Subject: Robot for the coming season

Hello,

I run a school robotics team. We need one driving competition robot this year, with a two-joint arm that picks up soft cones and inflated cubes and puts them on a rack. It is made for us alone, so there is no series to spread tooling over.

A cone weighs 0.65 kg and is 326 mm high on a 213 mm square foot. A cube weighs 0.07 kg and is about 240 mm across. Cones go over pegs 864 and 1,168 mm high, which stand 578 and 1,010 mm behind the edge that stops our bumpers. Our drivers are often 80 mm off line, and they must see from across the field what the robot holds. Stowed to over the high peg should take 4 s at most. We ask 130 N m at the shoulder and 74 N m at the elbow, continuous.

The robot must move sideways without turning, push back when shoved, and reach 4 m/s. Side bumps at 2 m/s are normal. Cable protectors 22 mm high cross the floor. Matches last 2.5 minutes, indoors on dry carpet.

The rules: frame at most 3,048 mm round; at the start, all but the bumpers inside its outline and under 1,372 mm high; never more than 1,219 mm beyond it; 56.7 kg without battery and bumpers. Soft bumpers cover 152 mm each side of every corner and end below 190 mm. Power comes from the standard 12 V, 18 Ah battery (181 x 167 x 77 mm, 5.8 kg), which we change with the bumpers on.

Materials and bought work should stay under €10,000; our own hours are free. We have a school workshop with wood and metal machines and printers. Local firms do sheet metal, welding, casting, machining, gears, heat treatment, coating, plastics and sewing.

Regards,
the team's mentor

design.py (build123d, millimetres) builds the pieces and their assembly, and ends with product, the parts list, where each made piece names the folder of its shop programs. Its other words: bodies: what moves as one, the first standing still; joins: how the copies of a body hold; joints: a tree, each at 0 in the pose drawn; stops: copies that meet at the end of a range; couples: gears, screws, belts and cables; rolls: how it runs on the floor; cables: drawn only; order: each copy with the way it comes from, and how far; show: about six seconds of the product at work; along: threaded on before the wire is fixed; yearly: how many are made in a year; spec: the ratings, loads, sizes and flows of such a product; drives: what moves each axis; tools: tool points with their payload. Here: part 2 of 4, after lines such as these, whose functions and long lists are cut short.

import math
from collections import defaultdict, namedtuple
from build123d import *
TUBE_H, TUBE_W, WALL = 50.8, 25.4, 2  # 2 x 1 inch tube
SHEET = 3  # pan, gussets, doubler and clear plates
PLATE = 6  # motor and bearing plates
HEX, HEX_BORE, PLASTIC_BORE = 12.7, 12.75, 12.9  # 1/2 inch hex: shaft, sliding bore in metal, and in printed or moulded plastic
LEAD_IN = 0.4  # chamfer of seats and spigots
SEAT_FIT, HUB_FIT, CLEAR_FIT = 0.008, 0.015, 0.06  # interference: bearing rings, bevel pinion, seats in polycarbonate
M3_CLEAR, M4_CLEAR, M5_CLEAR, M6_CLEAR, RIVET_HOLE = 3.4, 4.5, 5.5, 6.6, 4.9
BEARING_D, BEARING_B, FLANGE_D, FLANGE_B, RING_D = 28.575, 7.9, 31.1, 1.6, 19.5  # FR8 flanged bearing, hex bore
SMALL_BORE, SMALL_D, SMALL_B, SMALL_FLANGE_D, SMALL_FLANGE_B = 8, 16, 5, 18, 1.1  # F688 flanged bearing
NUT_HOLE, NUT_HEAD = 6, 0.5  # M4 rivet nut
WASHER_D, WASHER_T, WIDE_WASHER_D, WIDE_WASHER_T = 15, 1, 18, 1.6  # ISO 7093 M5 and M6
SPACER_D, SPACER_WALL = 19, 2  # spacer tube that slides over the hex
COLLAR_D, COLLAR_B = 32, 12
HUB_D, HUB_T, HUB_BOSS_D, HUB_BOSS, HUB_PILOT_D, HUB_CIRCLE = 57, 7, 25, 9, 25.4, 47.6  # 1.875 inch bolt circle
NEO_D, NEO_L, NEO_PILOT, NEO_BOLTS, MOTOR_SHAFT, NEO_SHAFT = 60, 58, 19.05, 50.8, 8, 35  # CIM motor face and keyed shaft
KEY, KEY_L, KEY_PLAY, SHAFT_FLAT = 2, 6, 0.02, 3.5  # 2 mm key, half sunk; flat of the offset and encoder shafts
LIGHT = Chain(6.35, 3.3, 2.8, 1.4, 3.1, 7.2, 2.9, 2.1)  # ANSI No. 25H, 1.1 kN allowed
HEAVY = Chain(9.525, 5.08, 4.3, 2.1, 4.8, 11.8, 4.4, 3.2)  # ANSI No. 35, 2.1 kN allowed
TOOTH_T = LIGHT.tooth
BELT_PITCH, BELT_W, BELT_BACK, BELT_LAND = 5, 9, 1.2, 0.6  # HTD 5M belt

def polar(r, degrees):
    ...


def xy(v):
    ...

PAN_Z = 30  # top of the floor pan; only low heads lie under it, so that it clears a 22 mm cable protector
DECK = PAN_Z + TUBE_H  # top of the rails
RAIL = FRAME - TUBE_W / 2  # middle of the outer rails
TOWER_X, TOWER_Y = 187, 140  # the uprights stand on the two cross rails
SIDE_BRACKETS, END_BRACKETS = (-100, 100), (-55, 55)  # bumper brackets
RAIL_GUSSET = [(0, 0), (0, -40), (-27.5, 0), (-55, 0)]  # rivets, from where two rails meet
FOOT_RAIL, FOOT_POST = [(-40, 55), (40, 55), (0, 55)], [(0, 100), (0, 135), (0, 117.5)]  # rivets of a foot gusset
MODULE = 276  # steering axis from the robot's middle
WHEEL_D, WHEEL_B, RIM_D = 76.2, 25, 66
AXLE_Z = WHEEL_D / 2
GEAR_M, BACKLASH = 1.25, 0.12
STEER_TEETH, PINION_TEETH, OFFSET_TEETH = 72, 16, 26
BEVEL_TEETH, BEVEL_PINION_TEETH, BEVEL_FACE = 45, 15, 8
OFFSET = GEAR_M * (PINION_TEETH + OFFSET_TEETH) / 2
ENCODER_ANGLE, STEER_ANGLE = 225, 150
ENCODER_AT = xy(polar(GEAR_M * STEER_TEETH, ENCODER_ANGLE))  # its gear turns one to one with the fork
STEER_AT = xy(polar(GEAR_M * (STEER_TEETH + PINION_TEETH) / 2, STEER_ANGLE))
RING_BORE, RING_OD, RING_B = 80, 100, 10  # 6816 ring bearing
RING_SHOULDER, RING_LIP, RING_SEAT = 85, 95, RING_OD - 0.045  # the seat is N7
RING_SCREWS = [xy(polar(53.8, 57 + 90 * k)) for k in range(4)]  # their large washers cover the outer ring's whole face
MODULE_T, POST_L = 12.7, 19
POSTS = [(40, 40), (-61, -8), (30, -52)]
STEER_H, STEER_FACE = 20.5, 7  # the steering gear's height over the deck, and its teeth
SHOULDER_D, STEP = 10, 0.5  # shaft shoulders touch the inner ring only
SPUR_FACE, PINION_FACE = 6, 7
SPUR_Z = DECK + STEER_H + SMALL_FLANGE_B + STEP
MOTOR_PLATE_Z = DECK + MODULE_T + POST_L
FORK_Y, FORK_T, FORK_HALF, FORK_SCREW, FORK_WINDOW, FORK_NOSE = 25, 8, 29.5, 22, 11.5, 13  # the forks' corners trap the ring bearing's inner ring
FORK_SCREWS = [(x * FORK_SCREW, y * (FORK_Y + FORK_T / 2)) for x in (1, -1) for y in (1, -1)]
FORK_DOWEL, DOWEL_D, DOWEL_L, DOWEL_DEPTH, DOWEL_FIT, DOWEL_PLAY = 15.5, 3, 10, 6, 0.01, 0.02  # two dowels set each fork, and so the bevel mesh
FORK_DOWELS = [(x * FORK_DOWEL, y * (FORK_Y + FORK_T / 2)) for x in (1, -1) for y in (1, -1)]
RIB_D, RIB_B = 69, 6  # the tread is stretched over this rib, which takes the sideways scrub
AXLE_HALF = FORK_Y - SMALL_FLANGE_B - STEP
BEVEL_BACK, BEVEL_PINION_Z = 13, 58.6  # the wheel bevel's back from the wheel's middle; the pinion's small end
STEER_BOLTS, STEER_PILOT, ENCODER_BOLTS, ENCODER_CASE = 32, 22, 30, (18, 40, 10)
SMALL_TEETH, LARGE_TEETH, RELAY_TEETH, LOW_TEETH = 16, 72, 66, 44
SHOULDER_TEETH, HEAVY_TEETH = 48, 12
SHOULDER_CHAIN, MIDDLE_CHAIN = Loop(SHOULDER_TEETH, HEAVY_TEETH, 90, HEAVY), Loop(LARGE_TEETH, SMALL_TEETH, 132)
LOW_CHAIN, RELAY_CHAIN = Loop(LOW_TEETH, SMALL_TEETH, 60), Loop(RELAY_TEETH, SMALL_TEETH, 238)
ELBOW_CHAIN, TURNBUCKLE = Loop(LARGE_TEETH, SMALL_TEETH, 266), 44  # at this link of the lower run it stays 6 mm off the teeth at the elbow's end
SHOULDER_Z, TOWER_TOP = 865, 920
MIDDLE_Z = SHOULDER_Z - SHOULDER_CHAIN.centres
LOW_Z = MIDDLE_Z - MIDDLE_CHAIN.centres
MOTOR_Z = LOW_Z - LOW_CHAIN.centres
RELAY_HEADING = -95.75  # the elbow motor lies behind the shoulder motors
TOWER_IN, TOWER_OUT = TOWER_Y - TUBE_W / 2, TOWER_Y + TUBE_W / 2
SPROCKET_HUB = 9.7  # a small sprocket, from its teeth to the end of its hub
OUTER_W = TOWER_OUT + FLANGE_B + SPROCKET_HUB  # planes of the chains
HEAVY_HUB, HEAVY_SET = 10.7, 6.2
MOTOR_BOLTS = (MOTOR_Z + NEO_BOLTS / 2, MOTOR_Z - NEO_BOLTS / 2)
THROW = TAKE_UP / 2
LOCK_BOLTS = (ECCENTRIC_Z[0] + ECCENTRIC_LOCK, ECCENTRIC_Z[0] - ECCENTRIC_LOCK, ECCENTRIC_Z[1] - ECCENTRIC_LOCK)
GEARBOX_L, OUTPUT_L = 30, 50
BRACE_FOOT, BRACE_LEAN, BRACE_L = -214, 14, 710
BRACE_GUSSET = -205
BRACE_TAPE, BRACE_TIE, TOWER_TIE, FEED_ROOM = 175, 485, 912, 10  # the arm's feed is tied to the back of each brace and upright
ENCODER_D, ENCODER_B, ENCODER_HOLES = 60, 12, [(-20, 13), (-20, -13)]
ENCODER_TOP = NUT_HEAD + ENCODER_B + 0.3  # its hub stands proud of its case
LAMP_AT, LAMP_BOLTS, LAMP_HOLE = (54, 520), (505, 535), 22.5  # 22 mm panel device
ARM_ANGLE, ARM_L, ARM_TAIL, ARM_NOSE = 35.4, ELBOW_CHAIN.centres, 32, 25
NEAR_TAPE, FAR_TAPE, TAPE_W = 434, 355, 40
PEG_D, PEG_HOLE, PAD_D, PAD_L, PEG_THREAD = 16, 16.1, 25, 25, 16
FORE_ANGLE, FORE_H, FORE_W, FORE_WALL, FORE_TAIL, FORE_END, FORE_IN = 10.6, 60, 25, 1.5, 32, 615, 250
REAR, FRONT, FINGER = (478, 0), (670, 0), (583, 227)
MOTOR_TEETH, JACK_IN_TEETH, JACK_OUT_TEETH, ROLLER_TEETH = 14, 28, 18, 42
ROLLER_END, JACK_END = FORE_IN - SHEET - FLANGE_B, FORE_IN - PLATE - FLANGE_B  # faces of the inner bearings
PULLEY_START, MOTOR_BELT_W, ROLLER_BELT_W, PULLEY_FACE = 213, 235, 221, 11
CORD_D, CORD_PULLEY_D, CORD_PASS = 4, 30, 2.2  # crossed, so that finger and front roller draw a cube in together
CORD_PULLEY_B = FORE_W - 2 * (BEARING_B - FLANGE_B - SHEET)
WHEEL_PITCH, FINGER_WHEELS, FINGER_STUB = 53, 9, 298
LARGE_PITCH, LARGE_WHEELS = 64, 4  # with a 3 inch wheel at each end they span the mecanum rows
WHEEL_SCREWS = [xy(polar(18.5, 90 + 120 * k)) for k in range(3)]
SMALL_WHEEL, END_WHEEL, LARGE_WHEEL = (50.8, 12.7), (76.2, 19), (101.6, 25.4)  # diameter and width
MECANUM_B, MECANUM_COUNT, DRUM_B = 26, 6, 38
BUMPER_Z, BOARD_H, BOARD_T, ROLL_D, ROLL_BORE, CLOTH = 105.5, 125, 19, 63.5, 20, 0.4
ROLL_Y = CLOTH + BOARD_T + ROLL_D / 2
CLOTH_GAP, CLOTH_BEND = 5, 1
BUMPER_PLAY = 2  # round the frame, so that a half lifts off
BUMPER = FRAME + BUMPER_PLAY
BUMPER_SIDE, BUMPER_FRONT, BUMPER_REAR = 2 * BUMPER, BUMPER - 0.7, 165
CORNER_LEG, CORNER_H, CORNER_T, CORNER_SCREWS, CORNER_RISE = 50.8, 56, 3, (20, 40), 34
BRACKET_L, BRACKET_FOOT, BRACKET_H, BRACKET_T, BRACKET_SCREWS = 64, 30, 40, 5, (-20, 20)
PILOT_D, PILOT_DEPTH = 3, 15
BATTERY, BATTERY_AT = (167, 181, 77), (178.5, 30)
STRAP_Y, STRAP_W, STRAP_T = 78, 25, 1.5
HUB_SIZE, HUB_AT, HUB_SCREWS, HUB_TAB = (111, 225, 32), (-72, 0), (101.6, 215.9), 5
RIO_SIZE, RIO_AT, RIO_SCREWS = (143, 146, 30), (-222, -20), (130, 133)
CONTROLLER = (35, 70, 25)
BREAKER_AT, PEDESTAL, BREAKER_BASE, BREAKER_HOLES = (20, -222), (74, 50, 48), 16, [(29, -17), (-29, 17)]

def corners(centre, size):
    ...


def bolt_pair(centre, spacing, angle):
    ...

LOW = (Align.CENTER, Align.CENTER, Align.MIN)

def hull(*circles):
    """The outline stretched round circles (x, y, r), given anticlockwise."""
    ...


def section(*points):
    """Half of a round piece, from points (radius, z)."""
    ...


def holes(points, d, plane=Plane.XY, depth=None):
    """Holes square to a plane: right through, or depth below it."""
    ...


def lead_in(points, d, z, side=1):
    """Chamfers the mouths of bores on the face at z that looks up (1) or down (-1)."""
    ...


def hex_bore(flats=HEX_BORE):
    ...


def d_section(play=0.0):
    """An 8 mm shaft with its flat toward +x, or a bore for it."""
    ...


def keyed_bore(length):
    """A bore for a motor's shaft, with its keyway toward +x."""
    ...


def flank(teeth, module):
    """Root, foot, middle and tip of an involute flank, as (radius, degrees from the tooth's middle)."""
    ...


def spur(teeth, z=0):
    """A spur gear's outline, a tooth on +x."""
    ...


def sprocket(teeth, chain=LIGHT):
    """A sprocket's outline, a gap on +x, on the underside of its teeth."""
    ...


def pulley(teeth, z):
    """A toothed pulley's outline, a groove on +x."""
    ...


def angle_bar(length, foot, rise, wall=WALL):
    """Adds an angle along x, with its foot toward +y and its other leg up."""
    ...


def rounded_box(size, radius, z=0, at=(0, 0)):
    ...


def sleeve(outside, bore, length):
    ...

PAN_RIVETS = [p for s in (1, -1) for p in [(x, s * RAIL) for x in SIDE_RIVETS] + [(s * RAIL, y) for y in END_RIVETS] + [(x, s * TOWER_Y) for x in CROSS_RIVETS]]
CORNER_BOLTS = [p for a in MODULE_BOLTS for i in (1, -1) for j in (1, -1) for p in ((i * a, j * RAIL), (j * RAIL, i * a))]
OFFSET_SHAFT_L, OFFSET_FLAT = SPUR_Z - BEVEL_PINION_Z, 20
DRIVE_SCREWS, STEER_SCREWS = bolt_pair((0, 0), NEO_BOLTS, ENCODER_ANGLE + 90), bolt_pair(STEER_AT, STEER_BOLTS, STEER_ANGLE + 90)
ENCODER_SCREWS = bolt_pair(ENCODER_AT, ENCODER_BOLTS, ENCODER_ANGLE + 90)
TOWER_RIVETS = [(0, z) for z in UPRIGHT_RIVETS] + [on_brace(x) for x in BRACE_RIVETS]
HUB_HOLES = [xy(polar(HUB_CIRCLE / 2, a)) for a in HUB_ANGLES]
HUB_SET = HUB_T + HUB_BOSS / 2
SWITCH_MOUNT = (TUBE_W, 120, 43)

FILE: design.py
def make_cord_pulley():
    with BuildPart() as wheel:
        Cylinder(SPACER_D / 2, CORD_PULLEY_B)
        Cylinder(CORD_PULLEY_D / 2 + 2.5, 10)
        with BuildSketch(Plane.XZ):
            with Locations((CORD_PULLEY_D / 2 + 5.2, 0)):
                SlotCenterToCenter(10, CORD_D + 0.4)
        revolve(axis=Axis.Z, mode=Mode.SUBTRACT)
        hex_bore(PLASTIC_BORE)
    return wheel.part


def roller_spacer(length, d=SPACER_D):
    with BuildPart() as piece:
        Cylinder(d / 2, length, align=LOW)
        hex_bore(PLASTIC_BORE)
    return piece.part


WHEEL_GAP, LARGE_GAP = WHEEL_PITCH - SMALL_WHEEL[1], LARGE_PITCH - LARGE_WHEEL[1]
FINGER_END = ROLLER_END - (FINGER_WHEELS - 1) / 2 * WHEEL_PITCH - SMALL_WHEEL[1] / 2
REAR_LAST = (LARGE_WHEELS - 1) / 2 * LARGE_PITCH + LARGE_WHEEL[1] / 2 + LARGE_GAP + END_WHEEL[1]  # outer face of the rear roller's last wheel


def make_wheel_spacer():
    return roller_spacer(WHEEL_GAP)


def make_large_wheel_spacer():
    return roller_spacer(LARGE_GAP)


def make_finger_end_spacer():
    return roller_spacer(FINGER_END)


def make_rear_pulley_spacer():
    return roller_spacer(PULLEY_START - REAR_LAST)


def make_rear_end_spacer():
    return roller_spacer(ROLLER_END - REAR_LAST)


def make_front_end_spacer():
    return roller_spacer(ROLLER_END - PULLEY_START - END_WHEEL[1])


def make_centre_drum():
    return roller_spacer(DRUM_B, 46)


# ======== Bumpers: x runs along a side from its corner, y outward from the frame
def mitre(length):
    """Mitres the corner end, and the other end too on a side's whole length."""
    split(bisect_by=Plane((0, 0, 0), z_dir=(1, 1, 0)))
    split(bisect_by=Plane((length, 0, 0), z_dir=(-1, 1 if length == BUMPER_SIDE else 0, 0)))


def board_screws(length):
    """Where the brackets' screws enter a board: along it, and over its middle. A board serves either way up."""
    ends = list(CORNER_SCREWS) + [length - x for x in CORNER_SCREWS if length == BUMPER_SIDE]
    brackets = {BUMPER_SIDE: SIDE_BRACKETS, BUMPER_FRONT: END_BRACKETS[:1]}.get(length, ())
    return [(x, z) for x in ends for z in (-CORNER_RISE, 0, CORNER_RISE)] + [(BUMPER + at + x, 0) for at in brackets for x in BRACKET_SCREWS]


def bumper_board(length):
    with BuildPart() as board:
        with BuildSketch(Plane.YZ.offset(-100)):
            with Locations((CLOTH + BOARD_T / 2, 0)):
                Rectangle(BOARD_T, BOARD_H)
        extrude(amount=length + 200)
        mitre(length)
        holes(board_screws(length), PILOT_D, Plane.XZ.offset(-CLOTH), PILOT_DEPTH)
    return board.part


def bumper_roll(length):
    with BuildPart() as roll:
        with BuildSketch(Plane.YZ.offset(-100)):
            with Locations((ROLL_Y, 0)):
                Circle(ROLL_D / 2)
                Circle(ROLL_BORE / 2, mode=Mode.SUBTRACT)
        extrude(amount=length + 200)
        mitre(length)
    return roll.part


def padding(grow):
    """The outline round board and rolls, grown by so much."""
    y, z, small, large = CLOTH + CLOTH_BEND, ROLL_D - CLOTH_BEND, CLOTH_BEND + grow, ROLL_D / 2 + grow
    return hull((y, z, small), (y, -z, small), (ROLL_Y, -ROLL_D / 2, large), (ROLL_Y, ROLL_D / 2, large))


def bumper_cover(length):
    outside, inside = padding(CLOTH), padding(0)
    with BuildPart() as cover:
        with BuildSketch(Plane.YZ.offset(-100)):
            add(outside)
            add(inside, mode=Mode.SUBTRACT)
            Rectangle(4 * CLOTH, CLOTH_GAP, mode=Mode.SUBTRACT)  # the two edges lie on the board's back
        extrude(amount=length + 200)
        mitre(length)
    return cover.part


def make_side_board():
    return bumper_board(BUMPER_SIDE)


def make_front_board():
    return bumper_board(BUMPER_FRONT)


def make_rear_board():
    return bumper_board(BUMPER_REAR)


def make_side_roll():
    return bumper_roll(BUMPER_SIDE)


def make_front_roll():
    return bumper_roll(BUMPER_FRONT)


def make_rear_roll():
    return bumper_roll(BUMPER_REAR)


def make_side_cover():
    return bumper_cover(BUMPER_SIDE)


def make_front_cover():
    return bumper_cover(BUMPER_FRONT)


def make_rear_cover():
    return bumper_cover(BUMPER_REAR)


def make_cover_end():
    with BuildPart() as end:
        extrude(padding(CLOTH), amount=CLOTH)
    return end.part


CORNER_HOLES = [(s * CORNER_RISE / 2, a) for s in (1, -1) for a in CORNER_SCREWS]


def make_corner_bracket():
    with BuildPart() as bracket:
        angle_bar(CORNER_H, CORNER_LEG, CORNER_LEG, CORNER_T)
        holes(CORNER_HOLES, M4_CLEAR)
        holes(CORNER_HOLES, M4_CLEAR, Plane.XZ)
    return bracket.part


def make_bumper_bracket():
    with BuildPart() as bracket:
        angle_bar(BRACKET_L, BRACKET_FOOT, BRACKET_H, BRACKET_T)
        holes([(0, TUBE_W / 2 + BUMPER_PLAY)], M5_CLEAR)
        holes([(x, BUMPER_Z - DECK) for x in BRACKET_SCREWS], M4_CLEAR, Plane.XZ)
    return bracket.part


# ======== Bought: fasteners
def key_socket(flats, top, depth):
    with BuildSketch(Plane.XY.offset(top)) as hexagon:
        RegularPolygon(flats / 2, 6, major_radius=False)
    extrude(hexagon.sketch, amount=-depth, mode=Mode.SUBTRACT)


def cap_screw(d, length):
    head, key = {3: (5.5, 2.5), 4: (7, 3), 5: (8.5, 4), 6: (10, 5)}[d]
    with BuildPart() as screw:
        revolve(section((0, -length), (d / 2, -length), (d / 2, 0), (head / 2, 0), (head / 2, d), (0, d)), Axis.Z)
        key_socket(key, d, 0.55 * d)
    return screw.part


def button_screw(d, length):
    head, high, key = {3: (5.7, 1.65, 2), 4: (7.6, 2.2, 2.5), 5: (9.5, 2.75, 3), 6: (10.5, 3.3, 4)}[d]
    with BuildPart() as screw:
        revolve(section((0, -length), (d / 2, -length), (d / 2, 0), (head / 2, 0), (head / 2, 0.15 * high), (0.4 * head, 0.6 * high), (0.2 * head, high), (0, high)), Axis.Z)
        key_socket(key, high, 0.6 * high)
    return screw.part


def hex_bolt(length):
    with BuildPart() as screw:
        with BuildSketch():
            RegularPolygon(4, 6, major_radius=False)
        extrude(amount=3.5)
        with Locations((0, 0, -length)):
            Cylinder(2.5, length, align=LOW)
    return screw.part


def lock_nut(d):
    flats, body, high = {5: (8, 4.7, 6.2), 6: (10, 5.2, 7)}[d]
    with BuildPart() as nut:
        with BuildSketch():
            RegularPolygon(flats / 2, 6, major_radius=False)
        extrude(amount=body)
        Cylinder(0.47 * flats, high, align=LOW)
        holes([(0, 0)], d)
    return nut.part


def make_set_screw():
    with BuildPart() as screw:
        revolve(section((0, -6), (1.55, -6), (2, -5.5), (2, 0), (0, 0)), Axis.Z)
        key_socket(2, 0, 2)
    return screw.part


def tapping_screw(length):
    with BuildPart() as screw:
        revolve(section((0, -length), (0.4, -length), (2.1, 3.4 - length), (2.1, 0), (4, 0), (4, 2), (2.6, 3.5), (0, 3.5)), Axis.Z)
    return screw.part


def make_dowel():
    with BuildPart() as pin:
        Cylinder(DOWEL_D / 2, DOWEL_L, align=LOW)
        chamfer(pin.edges().filter_by(GeomType.CIRCLE), 0.3)
    return pin.part


def make_motor_key():
    with BuildPart() as key:
        with Locations((MOTOR_SHAFT / 2, 0)):
            Box(KEY, KEY, KEY_L)
    return key.part


def make_rivet():
    back = -SHEET - WALL
    with BuildPart() as rivet:
        revolve(section((0, 0.6), (1.5, 0.6), (1.5, 2), (3.2, 1.6), (5, 0.7), (5, 0), (2.4, 0), (2.4, back), (3.5, back - 1.9), (2.6, back - 4.8), (0, back - 6)), Axis.Z)
    return rivet.part


def make_rivet_nut():
    with BuildPart() as nut:
        revolve(section((2.35, NUT_HEAD), (3.45, NUT_HEAD), (3.45, 0), (2.95, 0), (2.95, -WALL), (4.05, -WALL - 0.6), (2.95, -WALL - 1.4), (2.95, -8.7), (2, -8.7), (2, -4.2), (2.35, -4.2)), Axis.Z)
    return nut.part


# ======== Bought: bearings, collars, gears, chains, belts and wheels; a flanged bearing's flange stands on z = 0
def ball_track(d, z, wide, play=0.0):
    """The room that the balls take up in the inner ring of diameter d."""
    r, half, deep = d / 2, wide / 5 + play, wide / 10 + play
    return section((r + 0.2, z - half), (r + 0.2, z + half), (r - deep, z + half), (r - deep, z - half))


def flanged_ring(inner, outside, wide, flange, lip):
    r = inner / 2 + 0.05
    with BuildPart() as ring:
        revolve(section((r, lip - wide), (outside / 2, lip - wide), (outside / 2, 0), (flange / 2, 0), (flange / 2, lip), (r + 2, lip), (r + 2, lip - 0.3), (r, lip - 0.3)), Axis.Z)
        revolve(ball_track(inner, lip - wide / 2, wide), Axis.Z)
    return ring.part


def inner_ring(outside, wide, top, bore=None):
    with BuildPart() as ring:
        with Locations((0, 0, top - wide)):
            Cylinder(outside / 2, wide, align=LOW)
        revolve(ball_track(outside, top - wide / 2, wide, 0.03), Axis.Z, mode=Mode.SUBTRACT)
        if bore:
            holes([(0, 0)], bore)
            lead_in([(0, 0)], bore, top)
            lead_in([(0, 0)], bore, top - wide, -1)
        else:
            hex_bore(HEX + 0.03)
    return ring.part


SMALL_RING_D, LARGE_RING_D = 10.6, 89


def make_hex_bearing_outer():
    return flanged_ring(RING_D, BEARING_D, BEARING_B, FLANGE_D, FLANGE_B)


def make_hex_bearing_inner():
    return inner_ring(RING_D, BEARING_B, FLANGE_B)


def make_small_bearing_outer():
    return flanged_ring(SMALL_RING_D, SMALL_D, SMALL_B, SMALL_FLANGE_D, SMALL_FLANGE_B)


def make_small_bearing_inner():
    return inner_ring(SMALL_RING_D, SMALL_B, SMALL_FLANGE_B, SMALL_BORE)


def make_ring_bearing_outer():
    r, seal, rim, c = LARGE_RING_D / 2 + 0.05, RING_LIP / 2 - 1, RING_OD / 2, LEAD_IN
    with BuildPart() as ring:
        revolve(section((r, 0.6), (seal, 0.6), (seal, 0), (rim - c, 0), (rim, c), (rim, RING_B - c), (rim - c, RING_B), (seal, RING_B), (seal, RING_B - 0.6), (r, RING_B - 0.6)), Axis.Z)
        revolve(ball_track(LARGE_RING_D, RING_B / 2, RING_B), Axis.Z)
    return ring.part


def make_ring_bearing_inner():
    return inner_ring(LARGE_RING_D, RING_B, RING_B, RING_BORE)


COLLAR_SCREW, COLLAR_SEAT, COLLAR_SLIT = 11.3, 3.5, 1.2


def make_collar():
    with BuildPart() as collar:
        revolve(section((0, 0), (SPACER_D / 2, 0), (SPACER_D / 2, 0.5), (COLLAR_D / 2, 0.5), (COLLAR_D / 2, COLLAR_B - 1), (COLLAR_D / 2 - 1, COLLAR_B), (0, COLLAR_B)), Axis.Z)
        hex_bore(HEX)
        with Locations((COLLAR_D / 2, 0, 0)):
            Box(COLLAR_D, COLLAR_SLIT, COLLAR_B, align=LOW, mode=Mode.SUBTRACT)
        for d, depth in ((7.4, COLLAR_D / 2 - COLLAR_SEAT), (M4_CLEAR, COLLAR_D / 2), (4, COLLAR_D)):
            holes([(COLLAR_B / 2, COLLAR_SCREW)], d, Plane.ZX.offset(COLLAR_D / 2), depth)
    return collar.part


SPROCKET_SET = 5.5


def hub_pinion(teeth, chain, hub, screw):
    with BuildPart() as wheel:
        extrude(sprocket(teeth, chain), amount=chain.tooth)
        revolve(section((0, 0), (HUB_BOSS_D / 2, 0), (HUB_BOSS_D / 2, hub - 0.5), (SPACER_D / 2, hub - 0.5), (SPACER_D / 2, hub), (0, hub)), Axis.Z)
        hex_bore()
        holes([(screw, 0)], 4, Plane.ZX.offset(HUB_BOSS_D / 2), HUB_BOSS_D / 2)
    return wheel.part


def make_small_sprocket():
    return hub_pinion(SMALL_TEETH, LIGHT, SPROCKET_HUB, SPROCKET_SET)


def make_shoulder_pinion():
    return hub_pinion(HEAVY_TEETH, HEAVY, HEAVY_HUB, HEAVY_SET)


def roller_chain(loop, tensioner=None):
    """Two rows of waisted plates on rollers; tensioner: the link at which a turnbuckle is let in."""
    size = loop.chain
    with BuildPart() as chain:
        for z in (-size.wide / 2, size.inside / 2):
            extrude(chain_band(loop, z), amount=(size.wide - size.inside) / 2)
        with Locations(*[loop.point(k) for k in range(loop.pitches)]):
            Cylinder(size.roller / 2, size.inside)
        if tensioner:
            with Locations(Location(loop.point(tensioner), -loop.slope)):
                Box(44, 9, 9)
    return chain.part


def chain_band(loop, z):
    rims = []
    for out in (1, -1):
        pins, points = [loop.point(k) for k in range(loop.pitches)], []
        for k, (a, b) in enumerate(zip(pins, pins[1:] + pins[:1])):
            points += [loop.point(k, loop.chain.eye * out), (a + b) / 2 + (b - a).normalized().rotate(Axis.Z, 90) * loop.chain.waist * out]
        rims.append(Wire.make_polygon(points[::-1]))
    return Face(rims[0], rims[1:]).moved(Pos(0, 0, z))


def toothed_belt(loop):
    tooth = [(-0.32, 0), (-0.2, 1.35), (0, 1.85), (0.2, 1.35), (0.32, 0)]  # pitches along, depth
    back = Wire.make_polygon([loop.point(-k / 2, BELT_BACK) for k in range(2 * loop.pitches)])
    teeth = Wire.make_polygon([loop.point(k + s, -BELT_LAND - deep) for k in range(loop.pitches) for s, deep in tooth][::-1])
    with BuildPart() as belt:
        extrude(Face(back, [teeth]), amount=BELT_W / 2, both=True)
    return belt.part


CORD_RUN = Vector(FINGER) - Vector(FRONT)  # the cord is welded 8% short, so that it grips; it is drawn stretched


def make_cord():
    r, span = CORD_PULLEY_D / 2, CORD_RUN.length
    lean = math.degrees(math.asin(2 * r / span))
    upper, lower, far = polar(r, 90 - lean), polar(r, lean - 90), Vector(span, 0)
    down, back = polar(1, -lean), polar(1, 180 + lean)
    with BuildPart() as cord:
        with BuildLine() as path:
            Spline(upper, (span / 2, 0, CORD_PASS), far - upper, tangents=(down, down, down))
            ThreePointArc(far - upper, (span + r, 0), far - lower)
            Spline(far - lower, (span / 2, 0, -CORD_PASS), lower, tangents=(back, back, back))
            ThreePointArc(lower, (-r, 0), upper)
        for edge in path.edges():
            with BuildSketch(Plane(edge @ 0, x_dir=(0, 0, 1), z_dir=edge % 0)):
                Circle(CORD_D / 2)
            sweep(path=edge)
    return cord.part


def make_motor_pinion():
    with BuildPart() as pinion:
        extrude(spur(PINION_TEETH), amount=PINION_FACE)
        keyed_bore(PINION_FACE)
    return pinion.part


PULLEY_HUB_D, PULLEY_HUB, PULLEY_SET = 20, 15, 10.5


def make_motor_pulley():
    with BuildPart() as wheel:
        extrude(pulley(MOTOR_TEETH, -PULLEY_FACE / 2), amount=PULLEY_FACE)
        with Locations((0, 0, -PULLEY_FACE / 2 - 0.5), (0, 0, PULLEY_FACE / 2 + 0.5)):
            Cylinder(13, 1)
        with Locations((0, 0, PULLEY_FACE / 2 + 1)):
            Cylinder(PULLEY_HUB_D / 2, PULLEY_HUB - PULLEY_FACE / 2 - 1, align=LOW)
        keyed_bore(PULLEY_HUB)
        holes([(0, PULLEY_SET)], 4, Plane.YZ.offset(PULLEY_HUB_D / 2), PULLEY_HUB_D / 2)
    return wheel.part


def bevel_teeth(teeth, mate, back):
    """Adds a straight bevel gear with its apex at the origin, a tooth on +x, and its back at that height."""
    cone = math.atan2(teeth, mate)
    reach, virtual = GEAR_M * teeth / 2 / math.sin(cone), teeth / math.cos(cone)
    along, out, small = Vector(math.sin(cone), 0, math.cos(cone)), Vector(math.cos(cone), 0, -math.sin(cone)), 1 - BEVEL_FACE / reach
    side = [polar(r, a - 1.5 / virtual) - Vector(GEAR_M * virtual / 2, 0) for r, a in flank(virtual, GEAR_M)]
    side[0] -= Vector(0.3, 0)
    heel = [along * reach + out * p.X + Vector(0, s * p.Y, 0) for s, row in ((1, side), (-1, side[::-1])) for p in row]
    tooth = Solid.make_loft([Wire.make_polygon([p * f for p in heel]) for f in (0.995, small + 0.005)], ruled=True)
    root = along * reach - out * 1.25 * GEAR_M
    revolve(section((0, root.Z * small), (root.X * small, root.Z * small), (root.X, root.Z), (root.X - 1, back), (0, back)), Axis.Z)
    with PolarLocations(0, teeth):
        add(tooth)


def make_wheel_bevel():
    with BuildPart() as gear:
        bevel_teeth(BEVEL_TEETH, BEVEL_PINION_TEETH, OFFSET - BEVEL_BACK)
        with Locations((0, 0, OFFSET - AXLE_HALF)):
            Cylinder(10, AXLE_HALF - BEVEL_BACK, align=LOW)
        hex_bore()
    return gear.part


def make_bevel_pinion():
    top = DECK - SMALL_FLANGE_B - AXLE_Z
    with BuildPart() as gear:
        bevel_teeth(BEVEL_PINION_TEETH, BEVEL_TEETH, 30)
        revolve(section((0, 30), (6.5, 30), (6.5, top - STEP), (5.2, top - STEP), (5.2, top), (0, top)), Axis.Z)
        extrude(d_section(-HUB_FIT), amount=top, mode=Mode.SUBTRACT)
        holes([(0, 0)], SMALL_BORE - HUB_FIT, Plane.XY.offset(top), top + AXLE_Z - BEVEL_PINION_Z - OFFSET_FLAT)
    return gear.part


def make_tread():
    with BuildPart() as tread:
        Cylinder(WHEEL_D / 2, WHEEL_B)
        fillet(tread.edges().filter_by(GeomType.CIRCLE), 2)
        holes([(0, 0)], RIM_D + 0.04)
        Cylinder(RIB_D / 2 + 0.02, RIB_B + 0.04, mode=Mode.SUBTRACT)
    return tread.part


def compliant_wheel(d, wide, spokes):
    with BuildPart() as wheel:
        with BuildSketch():
            Circle(d / 2)
            with PolarLocations((d / 2 + 7) / 2, spokes):
                Ellipse((d / 2 - 15) / 2, 0.3 * (d / 2 + 7) * math.pi / spokes, rotation=20, mode=Mode.SUBTRACT)
        extrude(amount=wide)
        hex_bore(HEX)
    return wheel.part


def make_small_wheel():
    with BuildPart() as wheel:
        add(compliant_wheel(*SMALL_WHEEL, 6))
        holes(WHEEL_SCREWS, 3)
    return wheel.part


def make_small_wheel_screws():
    wide = SMALL_WHEEL[1]
    with BuildPart() as screw:
        revolve(section((0, 2), (1.5, 2), (1.5, wide), (2.8, wide), (2.3, wide + 1), (1.1, wide + 1.6), (0, wide + 1.6)), Axis.Z)
    with BuildPart() as screws:
        with Locations(*WHEEL_SCREWS):
            add(screw.part)
    return screws.part


def make_end_wheel():
    return compliant_wheel(*END_WHEEL, 8)


def make_large_wheel():
    return compliant_wheel(*LARGE_WHEEL, 10)


def make_mecanum_hub():
    with BuildPart() as hub:
        revolve(section((0, 0), (24, 0), (24, 2.5), (15.5, 2.5), (15.5, MECANUM_B - 2.5), (24, MECANUM_B - 2.5), (24, MECANUM_B), (0, MECANUM_B)), Axis.Z)
        hex_bore(PLASTIC_BORE)
    return hub.part


def mecanum_rollers(hand):
    with BuildPart() as roller:
        revolve(section((0, -11.5), (3.2, -11.5), (4.5, -5), (4.8, 0), (4.5, 5), (3.2, 11.5), (0, 11.5)), Axis.Z)
    with BuildPart() as rollers:
        with Locations(*[Rot(0, 0, 45 * k) * Pos(SMALL_WHEEL[0] / 2 - 4.8, 0, MECANUM_B / 2) * Rot(45 * hand, 0, 0) for k in range(8)]):
            add(roller.part)
    return rollers.part


def make_whisker():
    r = SPACER_D / 2
    with BuildPart() as tie:
        with BuildSketch():
            Circle(r + 1.3)
            with Locations(Location(polar(r + 3, 75), 25)):
                Rectangle(7, 6)
                Rectangle(84, 1.3, align=(Align.MIN, Align.CENTER), rotation=8)
            Circle(r, mode=Mode.SUBTRACT)
        extrude(amount=2.4, both=True)
    return tie.part


def tape_band(*points, wide=TAPE_W, thick=0.5):
    with BuildPart() as band:
        with BuildSketch(Plane.YZ):
            inside = Polygon(*points, align=None)
            offset(amount=thick)
            add(inside, mode=Mode.SUBTRACT)
        extrude(amount=wide / 2, both=True)
    return band.part


def make_near_tape():
    v, w, half = TUBE_H / 2, TUBE_W / 2, CONTROLLER[0] / 2
    return tape_band((v, w), (-v, w), (-v, -w), (-half, -w - CONTROLLER[2]), (half, -w - CONTROLLER[2]), (v, -w))


def make_far_tape():
    v, w = TUBE_H / 2, TUBE_W / 2
    return tape_band((v, w), (-v - CONTROLLER[0], w), (-v - CONTROLLER[0], -w), (v, -w))


def make_brace_tape():
    w = TUBE_W / 2
    return tape_band((w, w), (-w, w), (-w, -w), (w, -w))


def make_brace_tie():
    w = TUBE_W / 2
    with BuildPart() as tie:
        add(tape_band((w, w), (-w, w), (-w, -w), (w, -w), (w + FEED_ROOM, -w / 2), (w + FEED_ROOM, w / 2), wide=4.8, thick=1.2))
        with Locations((0, -w - 0.6, 0)):
            Box(4.8, 1.2, 45, align=LOW)  # its tail
    return tie.part


def make_tower_tie():
    u, w = TUBE_H / 2, TUBE_W / 2 + SHEET
    return tape_band((u, w), (-u - 7, w), (-u - FEED_ROOM, 0), (-u - 7, -w), (u, -w), wide=2.5, thick=1)


def make_arm_tie():
    v, w = TUBE_H / 2, TUBE_W / 2
    return tape_band((v, w), (-v, w), (-v, -w), (-4, -w - FEED_ROOM), (4, -w - FEED_ROOM), (v, -w), wide=2.5, thick=1)


def under_tie(tube_h, tube_w, **band):
    v, w = tube_h / 2, tube_w / 2
    return tape_band((v, w), (-v, w), (-v - FEED_ROOM, 4), (-v - FEED_ROOM, -4), (-v, -w), (v, -w), **band)


def make_root_tie():
    return under_tie(TUBE_H, TUBE_W, wide=2.5, thick=1)


def make_forearm_tie():
    return under_tie(FORE_H, FORE_W, wide=4.8, thick=1.2)


RADIO, RADIO_AT, SWITCH, SWITCH_AT, REGULATOR, REGULATOR_AT = (72, 96, 28), (164, 535), (62, 165, 28), (126, 712), (40, 110, 24), (-128, 725)
GYRO, PLUG = (44, 44, 13), (48, 28, 16)


def make_radio_tie():
    left, right = RADIO_AT[0] - RADIO[0] / 2, RADIO_AT[0] + RADIO[0] / 2
    return tape_band((TOWER_IN, -TUBE_H), (TOWER_OUT, -TUBE_H), (right, 0), (right, RADIO[2]), (left, RADIO[2]), (TOWER_IN, 0), wide=4.8, thick=1.2)


def make_switch_tie():
    """It also holds the network loom, which passes beside the switch."""
    left, right, z = SWITCH_AT[0] - SWITCH[0] / 2 - 22, SWITCH_AT[0] + SWITCH[0] / 2, SWITCH_MOUNT[2]
    return tape_band((left, z - 4), (TOWER_OUT, z - 4), (right, z), (right, z + SWITCH[2]), (left, z + SWITCH[2]), wide=4.8, thick=1.2)


# ======== Bought: motors and electronics; a motor's face is at z = 0 and its shaft points to +z
def motor_can(z):
    r = NEO_D / 2
    revolve(section((0, z), (r, z), (r, z - 11), (r - 0.6, z - 11), (r - 0.6, z - 12.5), (r, z - 12.5), (r, z - NEO_L + 3), (r - 3, z - NEO_L), (12, z - NEO_L), (12, z - NEO_L + 1), (0, z - NEO_L + 1)), Axis.Z)


def make_motor():
    with BuildPart() as motor:
        motor_can(0)
        Cylinder(NEO_PILOT / 2, 3.5, align=LOW)
        holes([(0, 0)], MOTOR_SHAFT + 0.05, Plane.XY.offset(3.5), 43.5)
        holes(bolt_pair((0, 0), NEO_BOLTS, 90), 5, depth=9)
    return motor.part


def motor_shaft(length, inside=40):
    with BuildPart() as shaft:
        with Locations((0, 0, -inside)):
            Cylinder(MOTOR_SHAFT / 2, inside + length, align=LOW)
        with Locations((MOTOR_SHAFT / 2, 0, 4)):
            Box(KEY, KEY, length, align=LOW, mode=Mode.SUBTRACT)  # keyway
    return shaft.part


def make_steering_encoder_shaft():
    with BuildPart() as shaft:
        with Locations((0, 0, -7)):
            Cylinder(MOTOR_SHAFT / 2, 11, align=LOW)
        extrude(d_section(), amount=ENCODER_SHAFT)
    return shaft.part


def make_steering_motor():
    with BuildPart() as motor:
        revolve(section((0, 2), (STEER_PILOT / 2, 2), (STEER_PILOT / 2, 0), (20, 0), (20, -22), (17.5, -22), (17.5, -62), (15, -65), (0, -65)), Axis.Z)
        holes([(0, 0)], MOTOR_SHAFT + 0.05, Plane.XY.offset(2), 20)
        holes(bolt_pair((0, 0), STEER_BOLTS, 90), 3, depth=8)
    return motor.part


def make_gearmotor():
    with BuildPart() as motor:
        rounded_box((TUBE_H, 63.5, GEARBOX_L), 14, -GEARBOX_L)
        motor_can(-GEARBOX_L)
        holes([(0, 0)], 17.05, depth=20)
        holes(bolt_pair((0, 0), NEO_BOLTS, 90), 5, depth=13)
    return motor.part


def make_gearmotor_output():
    with BuildPart() as shaft:
        with Locations((0, 0, -20)):
            Cylinder(8.5, 20, align=LOW)
        with BuildSketch():
            RegularPolygon(HEX / 2, 6, major_radius=False)
        extrude(amount=OUTPUT_L)
    return shaft.part


def make_steering_encoder():
    with BuildPart() as case:
        rounded_box(ENCODER_CASE, 4)
        holes([(0, 0)], MOTOR_SHAFT + 0.05, Plane.XY.offset(7), 7)
        holes(bolt_pair((0, 0), ENCODER_BOLTS, 90), M3_CLEAR)
    return case.part


def make_arm_encoder():
    with BuildPart() as case:
        Cylinder(ENCODER_D / 2, ENCODER_B, align=LOW)
        rounded_box((16, 14, ENCODER_B), 2, at=(0, ENCODER_D / 2))  # socket
        holes([(0, 0)], RING_D + 0.1)
        holes([(0, 0)], FLANGE_D + 1, Plane.XY.offset(FLANGE_B + 0.4), FLANGE_B + 0.4)
        holes(ENCODER_HOLES, M4_CLEAR)
    return case.part


def make_arm_encoder_hub():
    with BuildPart() as hub:
        with Locations((0, 0, FLANGE_B)):
            Cylinder(RING_D / 2, ENCODER_TOP - FLANGE_B, align=LOW)
        hex_bore(HEX)
    return hub.part


def make_controller():
    with BuildPart() as case:
        rounded_box(CONTROLLER, 4)
        with Locations((0, 0, CONTROLLER[2])):
            with GridLocations(5, 0, 5, 1):
                Box(2, 30, 2, mode=Mode.SUBTRACT)
    return case.part


def make_battery():
    with BuildPart() as battery:
        rounded_box(BATTERY, 3)
        with Locations(*[(BATTERY[0] / 2, s * 72, BATTERY[2] - 14) for s in (1, -1)]):
            Box(12, 12, 10, align=(Align.MIN, Align.CENTER, Align.CENTER))  # terminals
    return battery.part

def make_battery_strap():
    with BuildPart() as strap:
        with BuildSketch(Plane.XZ):
            RectangleRounded(BATTERY[0] + 2 * STRAP_T, BATTERY[2] + SHEET + 2 * STRAP_T, STRAP_T)
            Rectangle(BATTERY[0], BATTERY[2] + SHEET, mode=Mode.SUBTRACT)
        extrude(amount=STRAP_W / 2, both=True)
    return strap.part


def make_power_hub():
    with BuildPart() as case:
        rounded_box(HUB_SIZE, 6)
        with Locations((0, 0, HUB_SIZE[2])):
            with GridLocations(26, 18, 2, 10):
                Box(20, 7, 12, align=LOW)  # branch breakers
        with Locations(*[(x, y, HUB_TAB) for x, y in corners((0, 0), HUB_SCREWS)]):
            Box(12, 12, HUB_SIZE[2], align=LOW, mode=Mode.SUBTRACT)
        holes(corners((0, 0), HUB_SCREWS), M5_CLEAR)
    return case.part


def make_power_hub_levers():
    with BuildPart() as levers:
        with Locations((0, 0, HUB_SIZE[2])):
            with GridLocations(72, 18, 2, 10):
                Box(16, 14, 8, align=LOW)
    return levers.part


def make_main_controller():
    with BuildPart() as case:
        rounded_box(RIO_SIZE, 10)
        rounded_box((90, 96, 5), 8, RIO_SIZE[2])
        with Locations((0, 0, RIO_SIZE[2])):
            with GridLocations(9, 122, 10, 2):
                Box(4, 10, 8, mode=Mode.SUBTRACT)  # signal sockets
        holes(corners((0, 0), RIO_SCREWS), 3, Plane.XY.offset(7), 7)
    return case.part


def plain_case(size, radius):
    with BuildPart() as case:
        rounded_box(size, radius)
        fillet(case.edges().group_by(Axis.Z)[-1], min(radius, size[2]) / 2)
    return case.part


def make_breaker():
    with BuildPart() as breaker:
        rounded_box((*PEDESTAL[:2], BREAKER_BASE), 5)
        rounded_box((36, 44, 34), 6)
        with Locations((-28, 0, 0), (28, 0, 0)):
            Cylinder(3.2, 30, align=LOW)  # studs
        holes(BREAKER_HOLES, M6_CLEAR)
    return breaker.part


def make_breaker_button():
    with BuildPart() as button:
        with Locations((0, 0, 34)):
            Cylinder(6, 6, align=LOW)
    return button.part


def make_lamp_body():
    with BuildPart() as body:
        revolve(section((0, -24), (11, -24), (11, 0), (25, 0), (25, 16), (23, 16), (23, 13), (24, 13), (24, 11), (0, 11)), Axis.Z)
    return body.part


def make_lamp_lens():
    with BuildPart() as lens:
        revolve(section((0, 11), (24, 11), (24, 13), (23, 13), (23, 58), (0, 58)), Axis.Z)
        fillet(lens.edges().sort_by(Axis.Z)[-1], 16)
    return lens.part


def make_lamp_nut():
    return sleeve(30, 22, 7)


# Its sections: height over the rollers, lean along the forearm, half depth, half width
CONE = [(-135, 0, 91, 91), (-100, 0, 82, 82), (-50, 0, 69.5, 75), (0, 0, 56.9, 67), (60, 2, 48.5, 52), (140, 16, 36.5, 37), (222, 33, 22, 22)]
# The squeeze warps its flange: place along the forearm, then the underside's height at the near edge, middle and far edge
CONE_FOOT = [(-135, -104, -105, -108), (-40, -114, -105, -110), (50, -134, -102, -112), (135, -138, -74, -112)]
CONE_U, CONE_FLANGE, CONE_FLANGE_T, CONE_WALL = 586.8, 213, 8, 3


def under_cone():
    half = CONE_FOOT[-1][0]
    with BuildPart() as room:
        for x, near, middle, far in CONE_FOOT:
            with BuildSketch(Plane.YZ.offset(x)):
                with BuildLine():
                    ThreePointArc((-half, near), (0, middle), (half, far))
                    Polyline((half, far), (half, -200), (-half, -200), (-half, near))
                make_face()
        loft()
    return room.part


def make_cone():
    rings = lambda less: [Wire([Edge.make_ellipse(max(b - less, a - less + 0.1), a - less, Plane((u, 0, v), x_dir=(0, 1, 0), z_dir=(0, 0, 1)))]) for v, u, a, b in CONE]
    room = under_cone()
    with BuildPart() as cone:
        with BuildSketch(Plane.XY.offset(-150)):
            RectangleRounded(CONE_FLANGE, CONE_FLANGE, 22, rotation=-10)
        extrude(amount=100)
        add(room.moved(Pos(0, 0, CONE_FLANGE_T)), mode=Mode.INTERSECT)
        add(Solid.make_loft(rings(0), ruled=True))
        add([room, Solid.make_loft(rings(CONE_WALL), ruled=True)], mode=Mode.SUBTRACT)
    return cone.part


# ======== Where each copy goes, the body that carries it, and the step that puts it there
PLACES, BODIES = defaultdict(list), defaultdict(list, chassis=[])
JOINS, JOINTS, COUPLES, DRIVES, TYRES, ORDER = [], [], [], [], [], []
UP, DOWN, FLIP = (0, 0, 1), (0, 0, -1), Rot(180, 0, 0)


def link(x, z, angle):
    """A link's frame: u at that angle over level, v across, w toward the near side."""
    return Location(Plane((x, 0, z), x_dir=(math.cos(math.radians(angle)), 0, math.sin(math.radians(angle))), z_dir=(0, -1, 0)))


def on(frame, u, v, w, face=1, turn=0):
    """A place in a frame; face -1 turns the piece over."""
    at = frame * Pos(u, v, w) * Rot(0, 0, turn)
    return at if face > 0 else at * FLIP


def toward(side):
    return 0, -side, 0


def copy(piece, body, at):
    PLACES[piece].append(at)
    BODIES[body].append(f"{piece}-{len(PLACES[piece])}")
    return BODIES[body][-1]


def step(steps, names, way, travel):
    steps.append({"put": names, "from": [round(c, 5) for c in way], "travel": travel} if steps else {"put": names})


def fit(steps, piece, body, *places, travel=20, way=None, join=None):
    """One step: copies of a piece come from their own +z, or from way; join: (copy, how)."""
    names = [copy(piece, body, at) for at in places]
    step(steps, names, way or places[0].z_axis.direction, travel)
    JOINS.extend([name, *join] for name in names if join)
    return names[0]


def fit_group(steps, name, built, way, travel):
    steps.append({"group": name, "steps": built})
    step(steps, ["@" + name], way, travel)


def fit_unit(steps, parts, way, travel):
    """The parts (piece, body, place) of one bought unit go in together."""
    names = [copy(*part) for part in parts]
    step(steps, names, way, travel)
    return names


def wind(steps, piece, body, at, how="wound", tied=()):
    # Chains are closed in place by a joining link; the endless belts and cords are hung on before their shafts go in
    name = copy(piece, body, at)
    steps.append({"put": [name], "in_place": how})
    JOINS.extend([name, other, "tie"] for other in tied)
    return name


def bearing(steps, kind, at, seat, fixed, turning, way=None, travel=10):
    outer, inner = fit_unit(steps, [(kind + " outer ring", fixed, at), (kind + " inner ring", turning, at)], way or at.z_axis.direction, travel)
    JOINS.append([outer, seat, "press"])
    return inner


def bolt(steps, screw, body, heads, stack, travel=0, nut="Lock nut M5"):
    """Screws through a stack, with lock nuts behind it."""
    fit(steps, screw, body, *heads, travel=travel or stack + 16)
    fit(steps, nut, body, *[at * Pos(0, 0, -stack) * FLIP for at in heads])


def under_pan(points):
    return [on(Pos(), x, y, PAN_Z - SHEET, -1) for x, y in points]


def motor_key(steps, body, at, shaft):
    fit(steps, "Motor key", body, at, way=at.x_axis.direction, travel=10, join=(shaft, "glue"))


def hinge(name, parent, body, at, axis, **more):
    JOINTS.append({"name": name, "type": "hinge", "on": parent, "moves": body, "at": [round(c, 4) for c in at.position], "axis": axis, **more})


def mesh(turn, teeth, mate, heading):
    """The turn of a gear that lies toward heading from one that stands at turn."""
    return heading + 180 + (heading - turn) * teeth / mate + 180 / mate


# ---- Frame
def rail_place(x, y, turn):
    return Pos(x, y, PAN_Z + TUBE_H / 2) * Rot(0, 0, turn) * Rot(90, 0, 0)


PAN = fit(ORDER, "Floor pan", "chassis", Pos(0, 0, PAN_Z - SHEET))
fit(ORDER, "Side rail", "chassis", *[rail_place(0, s * RAIL, 0) for s in (-1, 1)], way=UP)
fit(ORDER, "End rail", "chassis", *[rail_place(s * RAIL, 0, 90) for s in (1, -1)], way=UP)
fit(ORDER, "Cross rail", "chassis", *[rail_place(0, s * TOWER_Y, 0) for s in (-1, 1)], way=UP, travel=60)
fit(ORDER, "Rivet", "chassis", *under_pan(PAN_RIVETS))
RAIL_GUSSETS = [on(Pos(), i * RAIL, j * TOWER_Y, DECK + SHEET * (i != j), i * j, 90 - 90 * i) for i in (1, -1) for j in (1, -1)]
fit(ORDER, "Rail gusset", "chassis", *RAIL_GUSSETS, way=UP)
fit(ORDER, "Rivet", "chassis", *[Pos(*xy((at * Pos(*p)).position), DECK + SHEET) for at in RAIL_GUSSETS for p in RAIL_GUSSET])


def wheel_module(name, quarter):
    turret = Pos(*xy(polar(MODULE * math.sqrt(2), 45 + 90 * quarter)))
    base, steps = turret * Rot(0, 0, 90 * quarter), []
    fork, wheel, offset, reader, rotor, steer = (f"{name} {part}" for part in ("fork", "wheel", "offset shaft", "encoder shaft", "drive rotor", "steering rotor"))
    plate = fit(steps, "Module plate", "chassis", base * Pos(0, 0, DECK))
    ring = bearing(steps, "Ring bearing", base * Pos(0, 0, DECK), plate, "chassis", fork, DOWN, 15)
    fit(steps, "Large washer", "chassis", *[on(base, x, y, DECK, -1) for x, y in RING_SCREWS])
    fit(steps, "Button screw M5x12", "chassis", *[on(base, x, y, DECK - WASHER_T, -1) for x, y in RING_SCREWS])
    gear = fit(steps, "Steering gear", fork, turret * Pos(0, 0, DECK), join=(ring, "press"))
    bearing(steps, "Small bearing", turret * Pos(0, 0, DECK + STEER_H), gear, fork, rotor)  # the motor's shaft slides through it
    # A tube anvil backs the upper inner ring through the empty lower seat while the offset shaft goes in;
    # the lower bearing follows, pressed on both its rings at once, with the shaft's end and the steering gear backed
    offset_rings = [bearing(steps, "Small bearing", on(turret, 0, OFFSET, DECK + STEER_H), gear, fork, offset)]
    offset_shaft = fit(steps, "Offset shaft", offset, on(turret, 0, OFFSET, SPUR_Z, 1, 90), travel=50)
    offset_rings.append(bearing(steps, "Small bearing", on(turret, 0, OFFSET, DECK, -1), gear, fork, offset, travel=30))
    bevel_pinion = fit(steps, "Bevel pinion", offset, on(turret, 0, OFFSET, AXLE_Z, 1, 90), way=DOWN, travel=30, join=(offset_shaft, "press"))
    JOINS.extend([inner, offset_shaft, "press"] for inner in offset_rings)

    # With four screws out the wheel set drops off its dowels, the forks slide off the axle, and hub and tread are changed as one
    running, hub_place = [], turret * Location(Plane((0, 0, AXLE_Z), x_dir=UP, z_dir=(0, -1, 0)))
    fit(running, "Axle", wheel, hub_place)
    hub = fit(running, "Wheel hub", wheel, hub_place, travel=50)
    TYRES.append([wheel, fit(running, "Tread", wheel, hub_place, travel=50, join=(hub, "glue"))])
    bevel = fit(running, "Wheel bevel", wheel, hub_place * Pos(0, 0, -OFFSET), way=(0, 1, 0))
    for turn in (0, 180):
        at = turret * Rot(0, 0, turn) * Location(Plane((0, FORK_Y + FORK_T, AXLE_Z), x_dir=(1, 0, 0), z_dir=(0, -1, 0)))
        fit(running, "Axle shim", wheel, at * Pos(0, 0, FORK_T + SMALL_FLANGE_B), way=-at.z_axis.direction)
        cheek = f"Fork-{len(PLACES['Fork']) + 1}"
        bearing(running, "Small bearing", at * Pos(0, 0, FORK_T), cheek, fork, wheel, -at.z_axis.direction)
        fit(running, "Fork", fork, at, way=-at.z_axis.direction)
        fit(running, "Dowel", fork, *[turret * Rot(0, 0, turn) * Pos(x, y, DECK - DOWEL_DEPTH) for x, y in FORK_DOWELS if y > 0], join=(cheek, "press"))
    fit_group(steps, wheel + " set", running, DOWN, 40)
    fit(steps, "Cap screw M4x25", fork, *[turret * Pos(x, y, DECK + STEER_H - 4.5) for x, y in FORK_SCREWS], travel=35)
    fit(steps, "Module post", "chassis", *[base * Pos(x, y, DECK + MODULE_T) for x, y in POSTS], travel=30)

    head, top = [], MOTOR_PLATE_Z + PLATE
    fit(head, "Module motor plate", "chassis", base * Pos(0, 0, MOTOR_PLATE_Z))
    turn = mesh(90, OFFSET_TEETH, PINION_TEETH, 270)
    drive_motor = fit_unit(head, [("Drive motor", "chassis", on(base, 0, 0, top, -1, ENCODER_ANGLE)), ("Drive motor shaft", rotor, on(turret, 0, 0, top, -1, turn))], UP, 40)
    fit(head, "Button screw M5x12", "chassis", *[on(base, x, y, MOTOR_PLATE_Z, -1) for x, y in DRIVE_SCREWS])
    motor_key(head, rotor, on(turret, 0, 0, SPUR_Z + PINION_FACE / 2, 1, turn), drive_motor[1])
    drive_pinion = fit(head, "Motor pinion", rotor, on(turret, 0, 0, SPUR_Z, 1, turn), way=DOWN, travel=35, join=(drive_motor[1], "glue"))
    turn = mesh(-90 * quarter, STEER_TEETH, STEER_TEETH, ENCODER_ANGLE)
    sensor = fit_unit(head, [("Steering encoder", "chassis", on(base, *ENCODER_AT, top, 1, ENCODER_ANGLE)), ("Steering encoder shaft", reader, on(base, *ENCODER_AT, top, -1, turn))], UP, 35)
    fit(head, "Cap screw M3x16", "chassis", *[base * Pos(x, y, top + ENCODER_CASE[2]) for x, y in ENCODER_SCREWS], travel=70)
    sensor_gear = fit(head, "Encoder gear", reader, on(base, *ENCODER_AT, top - ENCODER_SHAFT, 1, turn), way=DOWN, join=(sensor[1], "glue"))
    turn = mesh(-90 * quarter, STEER_TEETH, PINION_TEETH, STEER_ANGLE)
    steer_motor = fit_unit(head, [("Steering motor", "chassis", on(base, *STEER_AT, top, -1, STEER_ANGLE)), ("Steering motor shaft", steer, on(base, *STEER_AT, top, -1, turn))], UP, 35)
    fit(head, "Cap screw M3x12", "chassis", *[on(base, x, y, MOTOR_PLATE_Z, -1) for x, y in STEER_SCREWS], travel=30)
    motor_key(head, steer, on(base, *STEER_AT, top - STEER_SHAFT + PINION_FACE / 2, 1, turn), steer_motor[1])
    steer_pinion = fit(head, "Motor pinion", steer, on(base, *STEER_AT, top - STEER_SHAFT, 1, turn), way=DOWN, join=(steer_motor[1], "glue"))
    fit_group(steps, name + " motors", head, UP, 40)
    fit(steps, "Cap screw M5x40", "chassis", *[base * Pos(x, y, top) for x, y in POSTS], travel=70)
    fit_group(ORDER, name + " module", steps, UP, 90)

    hinge(name + " steering", "chassis", fork, turret * Pos(0, 0, DECK + RING_B / 2), UP)
    hinge(wheel, fork, wheel, hub_place, (0, 1, 0))
    hinge(offset, fork, offset, turret * Pos(0, OFFSET, DECK + STEER_H / 2), UP)
    hinge(rotor, fork, rotor, turret * Pos(0, 0, DECK + STEER_H), UP)  # it turns in its motor, on the fork's own axis
    hinge(reader, "chassis", reader, base * Pos(*ENCODER_AT, top), UP)
    hinge(steer, "chassis", steer, base * Pos(*STEER_AT, top), UP)
    COUPLES.extend([
        {"follows": offset, "drive": wheel, "ratio": BEVEL_TEETH / BEVEL_PINION_TEETH, "between": [bevel_pinion, bevel]},
        {"follows": rotor, "drive": offset, "ratio": -OFFSET_TEETH / PINION_TEETH, "between": [drive_pinion, offset_shaft]},
        {"follows": reader, "drive": name + " steering", "ratio": -1, "between": [sensor_gear, gear]},
        {"follows": steer, "drive": name + " steering", "ratio": -STEER_TEETH / PINION_TEETH, "between": [steer_pinion, gear]}])
    DRIVES.extend([  # NEO: 1 N m at 40 A, 5676 rpm free, through 4.9:1; NEO 550: 0.19 N m at 20 A, 11000 rpm free, through 45:1
        {"joint": wheel, "by": drive_motor, "rated": 4.4, "peak": 6.6, "speed": 6900, "with": name + " steering"},
        {"joint": name + " steering", "by": steer_motor, "rated": 6.8, "peak": 10, "speed": 1440}])


STEER_SHAFT, ENCODER_SHAFT = (MOTOR_PLATE_Z + PLATE - DECK - STEER_H + below for below in (STEER_FACE, SPUR_FACE))
MODULES = ("front left", "rear left", "rear right", "front right")
for quarter, corner in enumerate(MODULES):
    wheel_module(corner, quarter)
bolt(ORDER, "Hex bolt M5x75", "chassis", under_pan(CORNER_BOLTS), MODULE_T + TUBE_H + SHEET)

# ---- Tower; each shaft stands so that its chain's rollers lie in the gaps of both sprockets
TOWER, ARM = link(TOWER_X, 0, 0), link(TOWER_X, SHOULDER_Z, ARM_ANGLE)
FORE = ARM * Pos(ARM_L, 0) * Rot(0, 0, FORE_ANGLE - ARM_ANGLE)
MIDDLE_TURN = SHOULDER_CHAIN.timed(-90, ARM_ANGLE)
LOW_TURN = MIDDLE_CHAIN.timed(-90, MIDDLE_TURN)
MOTOR_TURN = LOW_CHAIN.timed(-90, LOW_TURN)
RELAY_TURN = ELBOW_CHAIN.timed(ARM_ANGLE + 180, FORE_ANGLE)
ELBOW_MOTOR_TURN = RELAY_CHAIN.timed(RELAY_HEADING, RELAY_TURN)
BRACE = TOWER * Pos(BRACE_FOOT, DECK) * Rot(0, 0, 90 - BRACE_LEAN)
FRONT_FACE = Location(Plane((TOWER_X + TUBE_H / 2, 0, 0), x_dir=(0, 1, 0), z_dir=(1, 0, 0)))
NEAR, FAR = 1, -1


def slab(side, inner, thick):
    """Where a plate that faces the near side starts along w, if it lies outward of inner on that side."""
    return inner if side > 0 else -inner - thick


def set_screw(steps, body, hub, height):
    fit(steps, "Set screw", body, hub * Location(Plane((0, HEX / 2 + 6, height), z_dir=(0, 1, 0))), travel=10)


def small_sprocket(steps, body, at, side, travel, piece="Small sprocket", screw=SPROCKET_SET):
    name = fit(steps, piece, body, at, way=toward(side), travel=travel)
    set_screw(steps, body, at, screw)
    return name


def hub_sprocket(steps, piece, body, at, side, travel):
    """A plate sprocket screwed to a hex hub, which lies on its +z side."""
    built, hub = [], at * Pos(0, 0, TOOTH_T / 2)
    fit(built, "Hex hub", body, hub)
    name = fit(built, piece, body, at, way=-at.z_axis.direction)
    fit(built, "Button screw M5x10", body, *[on(at, x, y, -TOOTH_T / 2, -1) for x, y in HUB_HOLES])
    fit_group(steps, name + " on its hub", built, toward(side), travel)
    set_screw(steps, body, hub, HUB_SET)
    return name


def collar(steps, body, at, shaft, travel=70, way=None):
    fit(steps, "Shaft collar", body, at, travel=travel, way=way, join=(shaft, "clamp"))
    fit(steps, "Cap screw M4x12", body, at * Location(Plane((COLLAR_SCREW, COLLAR_SEAT, COLLAR_B / 2), z_dir=(0, 1, 0))))


def encoder(steps, body, turning, tube, at, hub_at, lift=NUT_HEAD):
    """lift: of its case over the tube's face."""
    fit(steps, "Rivet nut", body, *[at * Pos(x, y) for x, y in ENCODER_HOLES], travel=70, join=(tube, "stake"))
    fit_unit(steps, [("Arm encoder", body, at * Pos(0, 0, lift)), ("Arm encoder hub", turning, hub_at * Pos(0, 0, lift - NUT_HEAD))], at.z_axis.direction, 70)
    fit(steps, "Button screw M4x25", body, *[at * Pos(x, y, lift + ENCODER_B) for x, y in ENCODER_HOLES], travel=70)


def eccentric(steps, side, z, face, lock, body, turn, bearing_faces):
    """An eccentric under a shaft at z, with its flange toward face and its bolt at the height lock."""
    wall = lambda f: side * TOWER_Y + f * TUBE_W / 2
    carrier = fit(steps, "Eccentric", "chassis", on(TOWER, 0, z - THROW, wall(face), face, 90), travel=35)
    for f in bearing_faces:
        bearing(steps, "Hex bearing", on(TOWER, 0, z, wall(f) + f * SHEET * (f == face), f, turn), carrier, "chassis", body)
    bolt(steps, "Button screw M5x35", "chassis", [on(TOWER, 0, lock, wall(-face), -face)], TUBE_W + SHEET)


def padded_peg(steps, piece, body, at, length, screw, stack):
    rod = fit(steps, piece, body, at, travel=30)
    fit(steps, screw, body, at * Pos(0, 0, -stack) * FLIP, travel=stack + PEG_THREAD)
    fit(steps, "Stop pad", body, at * Pos(0, 0, length - PAD_L), travel=30, join=(rod, "glue"))


def side_frame(side):
    steps = []
    upright = fit(steps, "Upright", "chassis", on(TOWER, 0, 0, side * TOWER_Y, -side, 90))
    brace = fit(steps, "Brace", "chassis", BRACE * Pos(0, 0, side * TOWER_Y), way=(-1, 0, 0))
    for face in (1, -1):
        wall = side * TOWER_Y + face * TUBE_W / 2
        w = wall - SHEET * (face < 0)
        for piece, at, rivets in (("Tower gusset", 0, TOWER_RIVETS), ("Foot gusset", 0, FOOT_POST), ("Foot gusset", BRACE_GUSSET, FOOT_POST)):
            gusset = fit(steps, piece, "chassis", TOWER * Pos(at, 0, w), way=toward(face))
            fit(steps, "Rivet", "chassis", *[on(TOWER, at + u, z, wall + face * SHEET, face) for u, z in rivets], join=(gusset, "stake"))  # set by their mandrels
    for face in (side, -side):
        bearing(steps, "Hex bearing", on(TOWER, 0, SHOULDER_Z, side * TOWER_Y + face * TUBE_W / 2, face, RELAY_TURN), upright, "chassis", "relay shaft")
    locks = LOCK_BOLTS[side == FAR], LOCK_BOLTS[2]  # so placed, both ends of a shaft swing the same way
    fit(steps, "Tower crush sleeve", "chassis", *[on(TOWER, 0, z, side * (TOWER_OUT - WALL), -side) for z in MOTOR_BOLTS + locks + LAMP_BOLTS * (side == NEAR)], travel=30)
    eccentric(steps, side, MIDDLE_Z, -side, locks[0], "middle shaft", MIDDLE_TURN, [side])
    eccentric(steps, side, LOW_Z, FAR, locks[1], "low shaft", LOW_TURN, [NEAR, FAR])
    wind(steps, "Brace tape", "chassis", BRACE * Pos(BRACE_TAPE, 0, side * TOWER_Y), tied=[brace])
    wind(steps, "Brace tie", "chassis", BRACE * Pos(BRACE_TIE, 0, side * TOWER_Y), "tied", [brace])
    wind(steps, "Tower tie", "chassis", on(TOWER, 0, TOWER_TIE, side * TOWER_Y, 1, -90), "tied", [f"Tower gusset-{len(PLACES['Tower gusset']) - k}" for k in (0, 1)])
    return steps, upright


def gearmotor(piece, body, u, z, w, face, turn):
    return [(piece, "chassis", on(TOWER, u, z, w, face)), (piece + " output", body, on(TOWER, u, z, w, face, turn))]


SHOULDER_MOTOR = {NEAR: "near shoulder motor", FAR: "far shoulder motor"}
GEARBOX_BOLTS = [(0, z) for z in MOTOR_BOLTS]
tower, NEAR_UPRIGHT = side_frame(NEAR)
# Two encoders read the shoulder shaft, this one from the tower and one from the upper arm: their difference is the shoulder's own angle, with no chain between
encoder(tower, "chassis", "relay shaft", NEAR_UPRIGHT, on(TOWER, 0, SHOULDER_Z, TOWER_IN, -1, 90), on(TOWER, 0, SHOULDER_Z, TOWER_IN, -1, RELAY_TURN), SHEET)
fit(tower, "Lamp bracket", "chassis", TOWER * Pos(0, 0, TOWER_IN - SHEET), way=toward(FAR))
bolt(tower, "Button screw M5x35", "chassis", [on(TOWER, 0, z, TOWER_OUT) for z in LAMP_BOLTS], TUBE_W + SHEET)
LAMP = on(TOWER, *LAMP_AT, TOWER_IN)
fit_unit(tower, [("Signal lamp", "chassis", LAMP), ("Signal lamp lens", "chassis", LAMP)], toward(NEAR), 60)
fit(tower, "Signal lamp nut", "chassis", on(LAMP, 0, 0, -SHEET, -1), travel=30)
NEAR_MOTOR = fit_unit(tower, gearmotor("Shoulder gearmotor", SHOULDER_MOTOR[NEAR], 0, MOTOR_Z, TOWER_IN, 1, MOTOR_TURN), toward(FAR), 60)
fit(tower, "Cap screw M5x35", "chassis", *[on(TOWER, u, z, TOWER_OUT) for u, z in GEARBOX_BOLTS], travel=45)
NEAR_PINION = small_sprocket(tower, SHOULDER_MOTOR[NEAR], on(TOWER, 0, MOTOR_Z, OUTER_W, -1, MOTOR_TURN), NEAR, 30)
